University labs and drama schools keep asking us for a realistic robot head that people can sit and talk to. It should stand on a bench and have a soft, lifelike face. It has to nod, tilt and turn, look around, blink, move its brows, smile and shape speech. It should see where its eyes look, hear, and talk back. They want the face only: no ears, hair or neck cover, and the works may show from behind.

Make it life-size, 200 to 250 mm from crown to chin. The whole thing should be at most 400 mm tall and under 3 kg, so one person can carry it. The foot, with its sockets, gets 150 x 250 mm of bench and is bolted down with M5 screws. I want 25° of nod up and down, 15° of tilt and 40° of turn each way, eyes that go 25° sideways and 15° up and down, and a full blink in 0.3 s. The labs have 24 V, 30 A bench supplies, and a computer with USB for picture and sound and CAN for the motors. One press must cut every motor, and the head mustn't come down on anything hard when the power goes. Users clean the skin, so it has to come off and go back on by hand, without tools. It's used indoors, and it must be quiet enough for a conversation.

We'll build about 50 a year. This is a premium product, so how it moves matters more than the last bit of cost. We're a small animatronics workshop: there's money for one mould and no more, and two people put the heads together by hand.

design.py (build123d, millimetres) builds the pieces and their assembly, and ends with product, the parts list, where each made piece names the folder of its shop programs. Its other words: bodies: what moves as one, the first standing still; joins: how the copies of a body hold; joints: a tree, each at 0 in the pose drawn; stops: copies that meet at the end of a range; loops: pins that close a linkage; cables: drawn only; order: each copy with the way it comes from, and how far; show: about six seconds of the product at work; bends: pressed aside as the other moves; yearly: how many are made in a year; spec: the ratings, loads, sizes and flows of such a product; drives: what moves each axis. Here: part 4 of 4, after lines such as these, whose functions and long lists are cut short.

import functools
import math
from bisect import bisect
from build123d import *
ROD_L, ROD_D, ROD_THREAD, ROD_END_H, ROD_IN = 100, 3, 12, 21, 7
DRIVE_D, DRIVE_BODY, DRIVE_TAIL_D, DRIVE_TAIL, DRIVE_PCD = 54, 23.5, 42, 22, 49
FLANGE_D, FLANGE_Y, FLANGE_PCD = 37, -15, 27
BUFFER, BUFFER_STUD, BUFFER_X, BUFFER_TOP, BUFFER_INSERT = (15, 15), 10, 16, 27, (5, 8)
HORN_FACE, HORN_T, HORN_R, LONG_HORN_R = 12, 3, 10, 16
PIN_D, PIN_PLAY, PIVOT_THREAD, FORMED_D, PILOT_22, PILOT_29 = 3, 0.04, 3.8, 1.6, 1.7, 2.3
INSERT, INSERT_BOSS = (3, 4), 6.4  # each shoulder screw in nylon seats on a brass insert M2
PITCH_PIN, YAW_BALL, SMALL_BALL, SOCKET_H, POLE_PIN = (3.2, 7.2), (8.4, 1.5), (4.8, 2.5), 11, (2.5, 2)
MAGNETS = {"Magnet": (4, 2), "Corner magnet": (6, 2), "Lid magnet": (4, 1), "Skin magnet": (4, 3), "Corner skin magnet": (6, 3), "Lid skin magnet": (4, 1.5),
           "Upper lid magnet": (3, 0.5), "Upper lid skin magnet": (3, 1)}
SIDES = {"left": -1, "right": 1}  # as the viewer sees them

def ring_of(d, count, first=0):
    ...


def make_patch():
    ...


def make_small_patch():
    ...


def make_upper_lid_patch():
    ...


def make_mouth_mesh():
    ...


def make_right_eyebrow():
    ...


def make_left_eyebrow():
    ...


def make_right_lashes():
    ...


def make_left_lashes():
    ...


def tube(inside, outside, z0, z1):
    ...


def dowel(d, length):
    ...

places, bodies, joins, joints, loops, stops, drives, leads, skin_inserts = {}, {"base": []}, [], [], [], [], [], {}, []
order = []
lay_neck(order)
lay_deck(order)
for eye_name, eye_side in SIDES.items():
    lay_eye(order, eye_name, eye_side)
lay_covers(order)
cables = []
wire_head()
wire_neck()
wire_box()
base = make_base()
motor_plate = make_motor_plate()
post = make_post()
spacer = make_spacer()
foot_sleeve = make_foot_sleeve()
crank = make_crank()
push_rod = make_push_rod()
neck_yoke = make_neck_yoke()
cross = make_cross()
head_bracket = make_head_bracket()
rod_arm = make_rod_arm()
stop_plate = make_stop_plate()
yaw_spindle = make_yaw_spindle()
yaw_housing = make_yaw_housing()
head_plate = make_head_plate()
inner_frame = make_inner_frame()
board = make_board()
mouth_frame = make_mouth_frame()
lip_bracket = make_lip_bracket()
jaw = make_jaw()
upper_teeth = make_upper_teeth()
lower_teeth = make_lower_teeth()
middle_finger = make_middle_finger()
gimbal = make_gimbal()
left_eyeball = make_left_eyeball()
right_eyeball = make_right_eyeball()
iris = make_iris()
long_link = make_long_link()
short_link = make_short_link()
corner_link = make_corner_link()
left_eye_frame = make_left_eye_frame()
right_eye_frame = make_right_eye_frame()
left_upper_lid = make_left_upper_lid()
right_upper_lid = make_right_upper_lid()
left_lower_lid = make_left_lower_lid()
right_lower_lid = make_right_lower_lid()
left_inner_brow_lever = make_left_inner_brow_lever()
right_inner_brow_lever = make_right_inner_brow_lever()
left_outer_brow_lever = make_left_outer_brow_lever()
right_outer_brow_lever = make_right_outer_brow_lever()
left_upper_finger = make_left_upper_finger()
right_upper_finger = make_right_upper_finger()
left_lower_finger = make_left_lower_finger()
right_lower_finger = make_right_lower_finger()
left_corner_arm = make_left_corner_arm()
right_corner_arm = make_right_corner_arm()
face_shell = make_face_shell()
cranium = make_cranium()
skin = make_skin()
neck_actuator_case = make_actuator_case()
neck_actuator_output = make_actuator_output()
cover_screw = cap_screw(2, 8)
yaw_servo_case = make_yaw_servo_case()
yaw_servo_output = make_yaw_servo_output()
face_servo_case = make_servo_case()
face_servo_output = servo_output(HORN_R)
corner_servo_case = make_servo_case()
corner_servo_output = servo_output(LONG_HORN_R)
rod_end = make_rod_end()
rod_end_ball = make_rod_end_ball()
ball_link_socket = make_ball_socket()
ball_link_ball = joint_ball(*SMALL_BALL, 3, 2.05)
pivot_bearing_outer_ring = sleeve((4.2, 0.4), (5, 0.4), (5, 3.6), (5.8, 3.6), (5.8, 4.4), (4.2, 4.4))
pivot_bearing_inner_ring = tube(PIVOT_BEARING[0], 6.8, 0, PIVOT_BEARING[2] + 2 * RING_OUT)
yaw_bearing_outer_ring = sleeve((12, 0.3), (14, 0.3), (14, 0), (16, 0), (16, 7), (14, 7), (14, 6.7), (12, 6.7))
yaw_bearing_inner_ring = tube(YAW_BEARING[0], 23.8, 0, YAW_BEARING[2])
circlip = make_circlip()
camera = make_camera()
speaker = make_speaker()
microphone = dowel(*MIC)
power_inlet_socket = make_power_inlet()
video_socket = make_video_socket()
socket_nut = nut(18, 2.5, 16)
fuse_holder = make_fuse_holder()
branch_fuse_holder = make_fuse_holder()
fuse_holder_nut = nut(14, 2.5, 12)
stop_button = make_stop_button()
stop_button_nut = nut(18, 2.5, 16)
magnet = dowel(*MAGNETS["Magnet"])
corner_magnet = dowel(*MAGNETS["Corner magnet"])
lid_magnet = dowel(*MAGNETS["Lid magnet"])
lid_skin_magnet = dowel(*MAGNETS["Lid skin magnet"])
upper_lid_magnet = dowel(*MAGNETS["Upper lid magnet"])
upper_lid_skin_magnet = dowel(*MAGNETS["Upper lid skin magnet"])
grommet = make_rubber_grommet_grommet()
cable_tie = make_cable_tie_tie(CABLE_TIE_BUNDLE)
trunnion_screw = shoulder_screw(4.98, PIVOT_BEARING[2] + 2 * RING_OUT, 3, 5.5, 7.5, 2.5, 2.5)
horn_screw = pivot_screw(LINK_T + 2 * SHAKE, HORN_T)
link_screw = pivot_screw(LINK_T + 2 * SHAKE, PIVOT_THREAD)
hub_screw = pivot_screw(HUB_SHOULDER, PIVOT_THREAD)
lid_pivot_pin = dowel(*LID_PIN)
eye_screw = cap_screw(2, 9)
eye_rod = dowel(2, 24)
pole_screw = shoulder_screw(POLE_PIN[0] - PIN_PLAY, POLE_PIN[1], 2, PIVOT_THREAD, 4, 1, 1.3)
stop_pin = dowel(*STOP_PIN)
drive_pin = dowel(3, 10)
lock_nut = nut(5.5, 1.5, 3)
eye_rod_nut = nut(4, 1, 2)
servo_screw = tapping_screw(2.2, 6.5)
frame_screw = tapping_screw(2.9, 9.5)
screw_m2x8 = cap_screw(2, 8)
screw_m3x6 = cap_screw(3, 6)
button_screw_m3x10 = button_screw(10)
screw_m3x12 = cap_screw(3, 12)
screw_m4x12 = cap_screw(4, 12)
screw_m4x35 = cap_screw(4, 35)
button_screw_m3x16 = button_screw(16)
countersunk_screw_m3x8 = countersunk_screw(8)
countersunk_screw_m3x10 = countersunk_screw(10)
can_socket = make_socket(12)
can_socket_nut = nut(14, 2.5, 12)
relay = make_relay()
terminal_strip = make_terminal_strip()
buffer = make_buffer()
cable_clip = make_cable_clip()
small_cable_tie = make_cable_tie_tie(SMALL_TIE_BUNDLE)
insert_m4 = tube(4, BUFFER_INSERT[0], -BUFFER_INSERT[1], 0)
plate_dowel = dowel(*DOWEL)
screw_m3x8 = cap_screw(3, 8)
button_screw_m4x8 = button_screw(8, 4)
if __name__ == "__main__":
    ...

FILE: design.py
    insert_m2 = tube(2, INSERT[0], -INSERT[1], 0)
    skin_magnet = dowel(*MAGNETS["Skin magnet"])
    corner_skin_magnet = dowel(*MAGNETS["Corner skin magnet"])
    large_patch = make_patch()
    small_patch = make_small_patch()
    upper_lid_patch = make_upper_lid_patch()
    mouth_mesh = make_mouth_mesh()
    left_eyebrow = make_left_eyebrow()
    left_lashes = make_left_lashes()
    right_eyebrow = make_right_eyebrow()
    right_lashes = make_right_lashes()
    assembly = Compound(children=[
        *[at * base for at in places["Base"]],  # Base
        *[at * motor_plate for at in places["Motor plate"]],  # Motor plate
        *[at * post for at in places["Post"]],  # Post
        *[at * spacer for at in places["Spacer"]],  # Spacer
        *[at * foot_sleeve for at in places["Foot sleeve"]],  # Foot sleeve
        *[at * crank for at in places["Crank"]],  # Crank
        *[at * push_rod for at in places["Push rod"]],  # Push rod
        *[at * neck_yoke for at in places["Neck yoke"]],  # Neck yoke
        *[at * cross for at in places["Cross"]],  # Cross
        *[at * head_bracket for at in places["Head bracket"]],  # Head bracket
        *[at * rod_arm for at in places["Rod arm"]],  # Rod arm
        *[at * stop_plate for at in places["Stop plate"]],  # Stop plate
        *[at * yaw_spindle for at in places["Yaw spindle"]],  # Yaw spindle
        *[at * yaw_housing for at in places["Yaw housing"]],  # Yaw housing
        *[at * head_plate for at in places["Head plate"]],  # Head plate
        *[at * inner_frame for at in places["Inner frame"]],  # Inner frame
        *[at * board for at in places["Board"]],  # Board
        *[at * mouth_frame for at in places["Mouth frame"]],  # Mouth frame
        *[at * lip_bracket for at in places["Lip bracket"]],  # Lip bracket
        *[at * jaw for at in places["Jaw"]],  # Jaw
        *[at * upper_teeth for at in places["Upper teeth"]],  # Upper teeth
        *[at * lower_teeth for at in places["Lower teeth"]],  # Lower teeth
        *[at * middle_finger for at in places["Middle finger"]],  # Middle finger
        *[at * gimbal for at in places["Gimbal"]],  # Gimbal
        *[at * left_eyeball for at in places["Left eyeball"]],  # Left eyeball
        *[at * right_eyeball for at in places["Right eyeball"]],  # Right eyeball
        *[at * iris for at in places["Iris"]],  # Iris
        *[at * long_link for at in places["Long link"]],  # Long link
        *[at * short_link for at in places["Short link"]],  # Short link
        *[at * corner_link for at in places["Corner link"]],  # Corner link
        *[at * left_eye_frame for at in places["Left eye frame"]],  # Left eye frame
        *[at * right_eye_frame for at in places["Right eye frame"]],  # Right eye frame
        *[at * left_upper_lid for at in places["Left upper lid"]],  # Left upper lid
        *[at * right_upper_lid for at in places["Right upper lid"]],  # Right upper lid
        *[at * left_lower_lid for at in places["Left lower lid"]],  # Left lower lid
        *[at * right_lower_lid for at in places["Right lower lid"]],  # Right lower lid
        *[at * left_inner_brow_lever for at in places["Left inner brow lever"]],  # Left inner brow lever
        *[at * right_inner_brow_lever for at in places["Right inner brow lever"]],  # Right inner brow lever
        *[at * left_outer_brow_lever for at in places["Left outer brow lever"]],  # Left outer brow lever
        *[at * right_outer_brow_lever for at in places["Right outer brow lever"]],  # Right outer brow lever
        *[at * left_upper_finger for at in places["Left upper finger"]],  # Left upper finger
        *[at * right_upper_finger for at in places["Right upper finger"]],  # Right upper finger
        *[at * left_lower_finger for at in places["Left lower finger"]],  # Left lower finger
        *[at * right_lower_finger for at in places["Right lower finger"]],  # Right lower finger
        *[at * left_corner_arm for at in places["Left corner arm"]],  # Left corner arm
        *[at * right_corner_arm for at in places["Right corner arm"]],  # Right corner arm
        *[at * face_shell for at in places["Face shell"]],  # Face shell
        *[at * cranium for at in places["Cranium"]],  # Cranium
        *[at * skin for at in places["Skin"]],  # Skin
        *[at * neck_actuator_case for at in places["Neck actuator case"]],  # Neck actuator case
        *[at * neck_actuator_output for at in places["Neck actuator output"]],  # Neck actuator output
        *[at * cover_screw for at in places["Cover screw"]],  # Cover screw
        *[at * yaw_servo_case for at in places["Yaw servo case"]],  # Yaw servo case
        *[at * yaw_servo_output for at in places["Yaw servo output"]],  # Yaw servo output
        *[at * face_servo_case for at in places["Face servo case"]],  # Face servo case
        *[at * face_servo_output for at in places["Face servo output"]],  # Face servo output
        *[at * corner_servo_case for at in places["Corner servo case"]],  # Corner servo case
        *[at * corner_servo_output for at in places["Corner servo output"]],  # Corner servo output
        *[at * rod_end for at in places["Rod end"]],  # Rod end
        *[at * rod_end_ball for at in places["Rod end ball"]],  # Rod end ball
        *[at * ball_link_socket for at in places["Ball link socket"]],  # Ball link socket
        *[at * ball_link_ball for at in places["Ball link ball"]],  # Ball link ball
        *[at * pivot_bearing_outer_ring for at in places["Pivot bearing outer ring"]],  # Pivot bearing outer ring
        *[at * pivot_bearing_inner_ring for at in places["Pivot bearing inner ring"]],  # Pivot bearing inner ring
        *[at * yaw_bearing_outer_ring for at in places["Yaw bearing outer ring"]],  # Yaw bearing outer ring
        *[at * yaw_bearing_inner_ring for at in places["Yaw bearing inner ring"]],  # Yaw bearing inner ring
        *[at * circlip for at in places["Circlip"]],  # Circlip
        *[at * camera for at in places["Camera"]],  # Camera
        *[at * speaker for at in places["Speaker"]],  # Speaker
        *[at * microphone for at in places["Microphone"]],  # Microphone
        *[at * power_inlet_socket for at in places["Power inlet socket"]],  # Power inlet socket
        *[at * video_socket for at in places["Video socket"]],  # Video socket
        *[at * socket_nut for at in places["Socket nut"]],  # Socket nut
        *[at * fuse_holder for at in places["Fuse holder"]],  # Fuse holder
        *[at * branch_fuse_holder for at in places["Branch fuse holder"]],  # Branch fuse holder
        *[at * fuse_holder_nut for at in places["Fuse holder nut"]],  # Fuse holder nut
        *[at * stop_button for at in places["Stop button"]],  # Stop button
        *[at * stop_button_nut for at in places["Stop button nut"]],  # Stop button nut
        *[at * magnet for at in places["Magnet"]],  # Magnet
        *[at * corner_magnet for at in places["Corner magnet"]],  # Corner magnet
        *[at * lid_magnet for at in places["Lid magnet"]],  # Lid magnet
        *[at * lid_skin_magnet for at in places["Lid skin magnet"]],  # Lid skin magnet
        *[at * upper_lid_magnet for at in places["Upper lid magnet"]],  # Upper lid magnet
        *[at * upper_lid_skin_magnet for at in places["Upper lid skin magnet"]],  # Upper lid skin magnet
        *[at * grommet for at in places["Grommet"]],  # Grommet
        *[at * cable_tie for at in places["Cable tie"]],  # Cable tie
        *[at * trunnion_screw for at in places["Trunnion screw"]],  # Trunnion screw
        *[at * horn_screw for at in places["Horn screw"]],  # Horn screw
        *[at * link_screw for at in places["Link screw"]],  # Link screw
        *[at * hub_screw for at in places["Hub screw"]],  # Hub screw
        *[at * lid_pivot_pin for at in places["Lid pin"]],  # Lid pin
        *[at * eye_screw for at in places["Eye screw"]],  # Eye screw
        *[at * eye_rod for at in places["Eye rod"]],  # Eye rod
        *[at * pole_screw for at in places["Pole screw"]],  # Pole screw
        *[at * stop_pin for at in places["Stop pin"]],  # Stop pin
        *[at * drive_pin for at in places["Drive pin"]],  # Drive pin
        *[at * lock_nut for at in places["Lock nut"]],  # Lock nut
        *[at * eye_rod_nut for at in places["Eye rod nut"]],  # Eye rod nut
        *[at * servo_screw for at in places["Servo screw"]],  # Servo screw
        *[at * frame_screw for at in places["Frame screw"]],  # Frame screw
        *[at * screw_m2x8 for at in places["Screw M2x8"]],  # Screw M2x8
        *[at * screw_m3x6 for at in places["Screw M3x6"]],  # Screw M3x6
        *[at * button_screw_m3x10 for at in places["Button screw M3x10"]],  # Button screw M3x10
        *[at * screw_m3x12 for at in places["Screw M3x12"]],  # Screw M3x12
        *[at * screw_m4x12 for at in places["Screw M4x12"]],  # Screw M4x12
        *[at * screw_m4x35 for at in places["Screw M4x35"]],  # Screw M4x35
        *[at * button_screw_m3x16 for at in places["Button screw M3x16"]],  # Button screw M3x16
        *[at * countersunk_screw_m3x8 for at in places["Countersunk screw M3x8"]],  # Countersunk screw M3x8
        *[at * countersunk_screw_m3x10 for at in places["Countersunk screw M3x10"]],  # Countersunk screw M3x10
        *[at * can_socket for at in places["CAN socket"]],  # CAN socket
        *[at * can_socket_nut for at in places["CAN socket nut"]],  # CAN socket nut
        *[at * relay for at in places["Relay"]],  # Relay
        *[at * terminal_strip for at in places["Terminal strip"]],  # Terminal strip
        *[at * buffer for at in places["Buffer"]],  # Buffer
        *[at * cable_clip for at in places["Cable clip"]],  # Cable clip
        *[at * small_cable_tie for at in places["Small cable tie"]],  # Small cable tie
        *[at * insert_m4 for at in places["Insert M4"]],  # Insert M4
        *[at * plate_dowel for at in places["Dowel"]],  # Dowel
        *[at * screw_m3x8 for at in places["Screw M3x8"]],  # Screw M3x8
        *[at * button_screw_m4x8 for at in places["Button screw M4x8"]],  # Button screw M4x8
        *[at * insert_m2 for at in places["Insert M2"]],  # Insert M2
        *[at * skin_magnet for at in places["Skin magnet"]],  # Skin magnet
        *[at * corner_skin_magnet for at in places["Corner skin magnet"]],  # Corner skin magnet
        *[at * large_patch for at in places["Patch"]],  # Patch
        *[at * small_patch for at in places["Small patch"]],  # Small patch
        *[at * upper_lid_patch for at in places["Upper lid patch"]],  # Upper lid patch
        *[at * mouth_mesh for at in places["Mouth mesh"]],  # Mouth mesh
        *[at * left_eyebrow for at in places["Left eyebrow"]],  # Left eyebrow
        *[at * left_lashes for at in places["Left lashes"]],  # Left lashes
        *[at * right_eyebrow for at in places["Right eyebrow"]],  # Right eyebrow
        *[at * right_lashes for at in places["Right lashes"]],  # Right lashes
    ])


def thread(male, d, pitch, start, end):
    return {"male": male, "d": d, "pitch": pitch, "from": list(start), "to": list(end)}


def unit(name, material, finish, grams, *threads):
    return {"bought": name, "material": material, "finish": finish, "grams": grams} | ({"threads": list(threads)} if threads else {})


BLACK, WHITE, FLESH = "black plastic", "white plastic", "#dcae96 plastic"
ACTUATOR = "brushless joint actuator 54 x 49, planetary 8:1, two encoders, CAN, 24 V 2.5 A, 7.5 A peak, 3 N m"
YAW_SERVO = "brushless bus servo 40 x 20, absolute encoder, 24 V 0.7 A, 2.1 A peak, 3.4 N m"
FACE_SERVO = "brushless micro bus servo 23 x 10, metal gears, magnetic encoder, 7.4 V 0.6 A, 1.8 A peak, 0.45 N m, "
ROD_END, BALL_LINK = "female rod end M3, high-angle ball, bore 3", "ball link M2, 4.8 mm ball"
FLANGED_BEARING = "flanged ball bearing MF105ZZ 5 x 10 x 4, extended inner ring"
PIVOT_M2 = thread(True, 2, 0.4, (0, 0, 0), (0, 0, -PIVOT_THREAD))
made_pieces = {
    "Base": ("PA12", "#1fd05a plastic"),
    "Motor plate": ("aluminium 6061-T6", "#85888e anodised aluminium"),
    "Post": ("aluminium 6061-T6", "#9a9ea8 anodised aluminium"),
    "Spacer": ("aluminium 6061-T6", "aluminium"),
    "Foot sleeve": ("aluminium 6061-T6", "aluminium"),
    "Crank": ("aluminium 6061-T6", "aluminium"),
    "Push rod": ("stainless steel 304", "steel"),
    "Neck yoke": ("acetal (POM)", "#e6e2d8 plastic"),
    "Cross": ("stainless steel 303", "stainless steel"),
    "Head bracket": ("aluminium 6061-T6", "aluminium"),
    "Rod arm": ("aluminium 6061-T6", "#d2cfc9 anodised aluminium"),
    "Stop plate": ("aluminium 6061-T6", "aluminium"),
    "Yaw spindle": ("aluminium 7075-T6", "aluminium"),
    "Yaw housing": ("aluminium 6061-T6", "aluminium"),
    "Head plate": ("aluminium 6061-T6", "#c8cacd anodised aluminium"),
    "Inner frame": ("PA12", BLACK),
    "Board": ("FR4", "green"),
    "Mouth frame": ("PA12", BLACK),
    "Lip bracket": ("PA12", BLACK),
    "Jaw": ("PA12", FLESH),
    "Upper teeth": ("resin", "#f2eee2 plastic"),
    "Lower teeth": ("resin", "#f2eee2 plastic"),
    "Middle finger": ("PA12", BLACK),
    "Gimbal": ("brass C260", "brass"),
    "Left eyeball": ("resin", "#f4f2f2 plastic"),
    "Right eyeball": ("resin", "#f4f2f2 plastic"),
    "Iris": ("resin", "#24140e plastic"),
    "Long link": ("acetal (POM)", WHITE),
    "Short link": ("acetal (POM)", WHITE),
    "Corner link": ("acetal (POM)", WHITE),
    "Left eye frame": ("PA12", BLACK),
    "Right eye frame": ("PA12", BLACK),
    "Left upper lid": ("PA12", FLESH),
    "Right upper lid": ("PA12", FLESH),
    "Left lower lid": ("PA12", FLESH),
    "Right lower lid": ("PA12", FLESH),
    "Left inner brow lever": ("PA12", WHITE),
    "Right inner brow lever": ("PA12", WHITE),
    "Left outer brow lever": ("PA12", WHITE),
    "Right outer brow lever": ("PA12", WHITE),
    "Left upper finger": ("PA12", BLACK),
    "Right upper finger": ("PA12", BLACK),
    "Left lower finger": ("PA12", BLACK),
    "Right lower finger": ("PA12", BLACK),
    "Left corner arm": ("PA12", WHITE),
    "Right corner arm": ("PA12", WHITE),
    "Face shell": ("PA12", FLESH),
    "Cranium": ("PA12", BLACK),
    "Skin": ("silicone", "#ebbfa6 rubber"),
    "Patch": ("fabric", "#ebbfa6 fabric"),
    "Small patch": ("fabric", "#ebbfa6 fabric"),
    "Upper lid patch": ("fabric", "#ebbfa6 fabric"),
    "Mouth mesh": ("fabric", "#ebbfa6 fabric"),
}
pieces = {name: {"folder": name.lower().replace(" ", "_"), "material": material, "finish": finish} for name, (material, finish) in made_pieces.items()} | {
    "Neck actuator case": unit(ACTUATOR, "aluminium", "black paint", 262, *[thread(False, 3, 0.5, (x, y, 0), (x, y, 7)) for x, y in ring_of(DRIVE_PCD, 4, 45)],
                               *[thread(False, 2, 0.4, (x, y, DRIVE_BODY - 2), (x, y, DRIVE_BODY - 11)) for x, y in ring_of(DRIVE_PCD, 3, 90)]),
    "Neck actuator output": unit(ACTUATOR, "aluminium", "aluminium", 51, *[thread(False, 3, 0.5, (x, y, 0), (x, y, -6.5)) for x, y in ring_of(FLANGE_PCD, 6)]),
    "Cover screw": {"bought": "ISO4762 M2x8", "finish": "zinc steel"},
    "Yaw servo case": unit(YAW_SERVO, "aluminium", "black paint", 72),
    "Yaw servo output": unit(YAW_SERVO, "aluminium", "aluminium", 6),
    "Face servo case": unit(FACE_SERVO + "10 mm horn", "aluminium", "black paint", 15),
    "Face servo output": unit(FACE_SERVO + "10 mm horn", "aluminium", "#b3261e paint", 1, thread(False, 2, 0.4, (HORN_R, 0, HORN_FACE), (HORN_R, 0, HORN_FACE - HORN_T))),
    "Corner servo case": unit(FACE_SERVO + "16 mm horn", "aluminium", "black paint", 15),
    "Corner servo output": unit(FACE_SERVO + "16 mm horn", "aluminium", "#b3261e paint", 1.2, thread(False, 2, 0.4, (LONG_HORN_R, 0, HORN_FACE), (LONG_HORN_R, 0, HORN_FACE - HORN_T))),
    "Rod end": unit(ROD_END, "steel", "zinc steel", 4.5, thread(False, 3, 0.5, (ROD_END_H, 0, 0), (ROD_END_H - 10, 0, 0))),
    "Rod end ball": unit(ROD_END, "bearing steel", "chrome", 2),
    "Ball link socket": unit(BALL_LINK, "PA6", BLACK, 0.15, thread(False, 2, 0.4, (SOCKET_H, 0, 0), (SOCKET_H - 5.5, 0, 0))),
    "Ball link ball": unit(BALL_LINK, "brass", "brass", 0.35),
    "Pivot bearing outer ring": unit(FLANGED_BEARING, "bearing steel", "steel", 0.9),
    "Pivot bearing inner ring": unit(FLANGED_BEARING, "bearing steel", "steel", 0.5),
    "Yaw bearing outer ring": {"bought": "BEARING 6804"},
    "Yaw bearing inner ring": {"bought": "BEARING 6804"},
    "Circlip": unit("shaft circlip DIN 471 20 x 1.2, groove 19 x 1.3", "spring steel", "blackened steel", 1.3) | {"flexible": True},
    "Camera": unit("colour camera module 5.5 x 6.4, USB, 5 V 0.1 A", "glass", "black plastic", 0.5),
    "Speaker": unit("wired voice speaker, 28 mm round, 8 ohm 1 W", "steel", "black paint", 6),
    "Microphone": unit("wired microphone, 6 mm round, 3.3 V", "aluminium", "black paint", 0.2),
    "Power inlet socket": unit("DC power inlet 24 V: keyed panel plug XT60E-M, 2 pins of 30 A", "PA6", "#e8b81c plastic", 6),
    "Video socket": unit("USB 2.0 type C panel socket M16 x 1, with a latching 4-way header behind", "zinc alloy", "nickel", 10, thread(True, 16, 1, (0, 0, 0), (0, 0, 8))),
    "Socket nut": unit("panel nut M16 x 1, 18 across flats", "brass", "nickel", 1.6, thread(False, 16, 1, (0, 0, 0), (0, 0, 2.5))),
    "Fuse holder": unit("panel fuse holder M12, 20 A, with fuse 6.3 x 32, 15 A slow", "bakelite", BLACK, 10, thread(True, 12, 1, (0, 0, 0), (0, 0, -9))),
    "Branch fuse holder": unit("panel fuse holder M12, 20 A, with fuse 6.3 x 32, 7.5 A slow", "bakelite", BLACK, 10, thread(True, 12, 1, (0, 0, 0), (0, 0, -9))),
    "Fuse holder nut": unit("panel nut M12 x 1, 14 across flats", "brass", "nickel", 1.2, thread(False, 12, 1, (0, 0, 0), (0, 0, 2.5))),
    "Stop button": unit("emergency stop button 16 mm, 24 mm head, latching, twist release, 1 NC, 24 V 2 A", "PA6", "red plastic", 16, thread(True, 16, 1, (0, 0, 0), (0, 0, -10))),
    "Stop button nut": unit("panel nut M16 x 1, 18 across flats", "brass", "nickel", 1.6, thread(False, 16, 1, (0, 0, 0), (0, 0, 2.5))),
    "Magnet": {"bought": "MAGNET 4x2"},
    "Corner magnet": {"bought": "MAGNET 6x2"},
    "Lid magnet": {"bought": "MAGNET 4x1"},
    "Lid skin magnet": {"bought": "MAGNET 4x1.5"},
    "Upper lid magnet": {"bought": "MAGNET 3x0.5"},
    "Upper lid skin magnet": {"bought": "MAGNET 3x1"},
    "Grommet": unit("rubber grommet for a 12 mm hole, 12 x 8, 2 mm panel", "rubber", "black rubber", 0.95) | {"flexible": True},
    "Cable tie": unit("cable tie 2.5 x 100, nylon, 80 N", "pa66", BLACK, 0.3) | {"flexible": True},
    "Trunnion screw": unit("shoulder screw 5 x 4.8, M3", "steel", "blackened steel", 1.6, thread(True, 3, 0.5, (0, 0, 0), (0, 0, -5.5))),
    "Horn screw": unit("shoulder screw 3 x 2.5, M2 x 3", "stainless steel", "stainless steel", 0.35, thread(True, 2, 0.4, (0, 0, 0), (0, 0, -HORN_T))),
    "Link screw": unit("shoulder screw 3 x 2.5, M2 x 3.8", "stainless steel", "stainless steel", 0.4, PIVOT_M2),
    "Hub screw": unit("shoulder screw 3 x 5, M2 x 3.8", "stainless steel", "stainless steel", 0.5, PIVOT_M2),
    "Lid pin": {"bought": "ISO2338 3x16"},
    "Eye screw": unit("thread-forming socket screw 2 x 9", "steel", "blackened steel", 0.35, thread(True, 2, -0.6, (0, 0, 0), (0, 0, -9))),
    "Eye rod": unit("threaded rod M2 x 24", "stainless steel", "stainless steel", 0.5, thread(True, 2, 0.4, (0, 0, 0), (0, 0, 24))),
    "Pole screw": unit("low-head shoulder screw 2.5 x 2, M2 x 3.8", "stainless steel", "stainless steel", 0.25, PIVOT_M2),
    "Stop pin": {"bought": "ISO2338 4x16"},
    "Drive pin": {"bought": "ISO2338 3x10"},
    "Lock nut": {"bought": "ISO4035 M3", "finish": "blackened steel"},
    "Eye rod nut": {"bought": "ISO4035 M2"},
    "Servo screw": {"bought": "TAPPING 2.2x6.5"},
    "Frame screw": {"bought": "TAPPING 2.9x9.5"},
    "Screw M2x8": {"bought": "ISO4762 M2x8", "finish": "blackened steel"},
    "Screw M3x6": {"bought": "ISO4762 M3x6", "finish": "blackened steel"},
    "Button screw M3x10": {"bought": "ISO7380 M3x10", "finish": "blackened steel"},
    "Screw M3x12": {"bought": "ISO4762 M3x12", "finish": "blackened steel"},
    "Screw M4x12": {"bought": "ISO4762 M4x12", "finish": "blackened steel"},
    "Screw M4x35": {"bought": "ISO4762 M4x35", "finish": "blackened steel"},
    "Button screw M3x16": {"bought": "ISO7380 M3x16", "finish": "blackened steel"},
    "Countersunk screw M3x8": {"bought": "ISO10642 M3x8", "finish": "zinc steel"},
    "Countersunk screw M3x10": {"bought": "ISO10642 M3x10", "finish": "blackened steel"},
    "CAN socket": unit("CAN bus: GX12 panel socket, 3 pins", "zinc alloy", "nickel", 7, thread(True, 12, 1, (0, 0, 0), (0, 0, 11.5))),
    "CAN socket nut": unit("panel nut M12 x 1, 14 across flats", "brass", "nickel", 1.2, thread(False, 12, 1, (0, 0, 0), (0, 0, 2.5))),
    "Relay": unit("relay with mounting tab, coil 24 V 0.06 A with diode, 1 NO, 28 V DC 30 A", "PA6", BLACK, 20),
    "Terminal strip": unit("screw terminal strip, 5 poles, 6 mm2, 41 A", "PA6", WHITE, 17),
    "Buffer": unit("rubber buffer 15 x 15 M4, one stud 10 mm, 55 Shore A", "rubber", "black rubber", 5, thread(True, 4, 0.7, (0, 0, 0), (0, 0, -BUFFER_STUD))),
    "Cable clip": unit("nylon P-clip 3 mm, 10 wide, M4, black", "pa6", BLACK, 0.5) | {"flexible": True},
    "Small cable tie": unit("cable tie 2.5 x 100, nylon, 80 N", "pa66", BLACK, 0.2) | {"flexible": True},
    "Insert M4": {"bought": "INSERT M4x8"},
    "Dowel": {"bought": "ISO2338 3x8"},
    "Screw M3x8": {"bought": "ISO4762 M3x8", "finish": "blackened steel"},
    "Button screw M4x8": {"bought": "ISO7380 M4x8", "finish": "blackened steel"},
    "Insert M2": {"bought": "INSERT M2x4"},
    "Skin magnet": {"bought": "MAGNET 4x3"},
    "Corner skin magnet": {"bought": "MAGNET 6x3"},
    "Left eyebrow": unit("eyebrow of punched hair, left", "felt", "#3a3330 felt", 0.1),
    "Left lashes": unit("eyelashes of punched hair, left", "felt", "#1e1512 felt", 0.02),
    "Right eyebrow": unit("eyebrow of punched hair, right", "felt", "#3a3330 felt", 0.1),
    "Right lashes": unit("eyelashes of punched hair, right", "felt", "#1e1512 felt", 0.02),
}


def pair(part, value):
    return {f"{name} {part}": value for name in SIDES}


def gaze(across, down):
    return pair("eye yaw", across) | pair("eye pitch", down)


def brows(lift):
    return pair("inner brow", -lift) | pair("outer brow", -lift)


def speak(jaw):
    return {"jaw": jaw, "middle upper lip": 2 * jaw} | pair("upper lip", 2 * jaw) | pair("lower lip", 2 * jaw)


def smile(lift):
    return pair("mouth corner lift", lift) | pair("mouth corner draw", lift) | pair("lower lid", -0.6 * lift)


product = {
    "name": "Animatronic head",
    "yearly": 50,
    "pieces": pieces,
    "bodies": bodies,
    "joins": joins,
    "joints": joints,
    "loops": loops,
    "stops": stops,
    "drives": drives,
    "bends": [["Buffer-1", "Rod end-1"], ["Buffer-2", "Rod end-3"], ["Skin-1", "Jaw-1"]],

    # Rails, all from a 24 V 30 A bench supply at the XT60 inlet (30 A), through the 15 A slow fuse and the 30 A relay, in 1.5 mm2.
    # Behind the relay, neck and head have a 7.5 A slow fuse each, for their wires of 0.75 mm2.
    # The rails add up to 10.3 A rated, and to 20 A with every drive at its peak, of which the head's 15 A are borne by its slow fuse for some seconds:
    #   24 V 2.5 A   each neck actuator (own driver, two encoders; its torque cap keeps it from the 7.5 A peak): a red and black pair from the neck's pole of the strip
    #   24 V 5.2 A   board (15 A peak): a red and black pair from the head's pole of the strip to an XT30 plug
    #   24 V 0.06 A  coil of the relay, through the stop button
    #   CAN          one line, terminated at the host and in the right actuator: yellow and green pair from the GX12 socket by the strip to the board,
    #                six wires out to the left actuator and back (two pairs, two grounds), yellow and black pair on to the right one
    #   24 V 0.7 A   yaw servo (own driver and encoder; 2.1 A peak), behind a 1.5 A resettable fuse: three wires from the board, supply and serial bus
    #   7.4 V 15 A   three synchronous converters on the board, for 8, 6 and 8 face servos of 0.6 A, all at their peak of 1.8 A (own drivers and encoders):
    #                each has a 2 A resettable fuse, a JST EH socket of 3 A and three wires of AWG 26
    #   3.3 V 1 A    a fourth converter, from 24 V: controller, USB hub, CAN transceiver, amplifier for the speaker
    #   3 V 0.01 A   a low-noise regulator behind a bead, on a ground of its own: the controller's analogue side and, through 220 ohm and 47 uF, the bias of both microphones (a pair of leads each)
    #   5 V 0.2 A    both cameras, from the host's USB: type C socket, black four-core cable, 0.5 A resettable fuse, a micro-coax lead each.
    #                The hub joins both cameras and the controller, which carries microphones and speaker as a USB sound device
    # The stop button drops the relay, and so cuts every drive. No axis has a brake: the head falls onto the buffers. There is no fan.
    # The neck's drivers are set to give 1.3 N m at most, which the bearings bear. As the cranks lie open, the controller halts them, and holds the head, when one asks 0.5 N m more than head and buffers do, or reaches its cap.
    # The harness is a finished loom: plugs at the board and the actuators, ferrules at the strip, which pass the grommets.
    "cables": cables,
    "order": order,
    "show": [
        {"move": {"neck yaw": 25, "neck roll": -8} | gaze(18, 0) | brows(7), "seconds": 1},
        {"move": pair("upper lid", 37), "seconds": 0.2},
        {"move": pair("upper lid", 0), "seconds": 0.2},
        {"move": {"neck yaw": -25, "neck roll": 8, "neck pitch": -10} | gaze(-18, 8) | brows(0) | smile(15), "seconds": 1.5},
        {"move": {"neck yaw": 0, "neck roll": 0, "neck pitch": 18} | gaze(0, -12) | smile(0), "seconds": 1.1},
        {"move": {"neck pitch": 0} | gaze(0, 0), "seconds": 0.8},
        *({"move": speak(jaw), "seconds": 0.4} for jaw in (5, 0)),
    ],
    "spec": {"grams": 2400, "volts": 24},
}
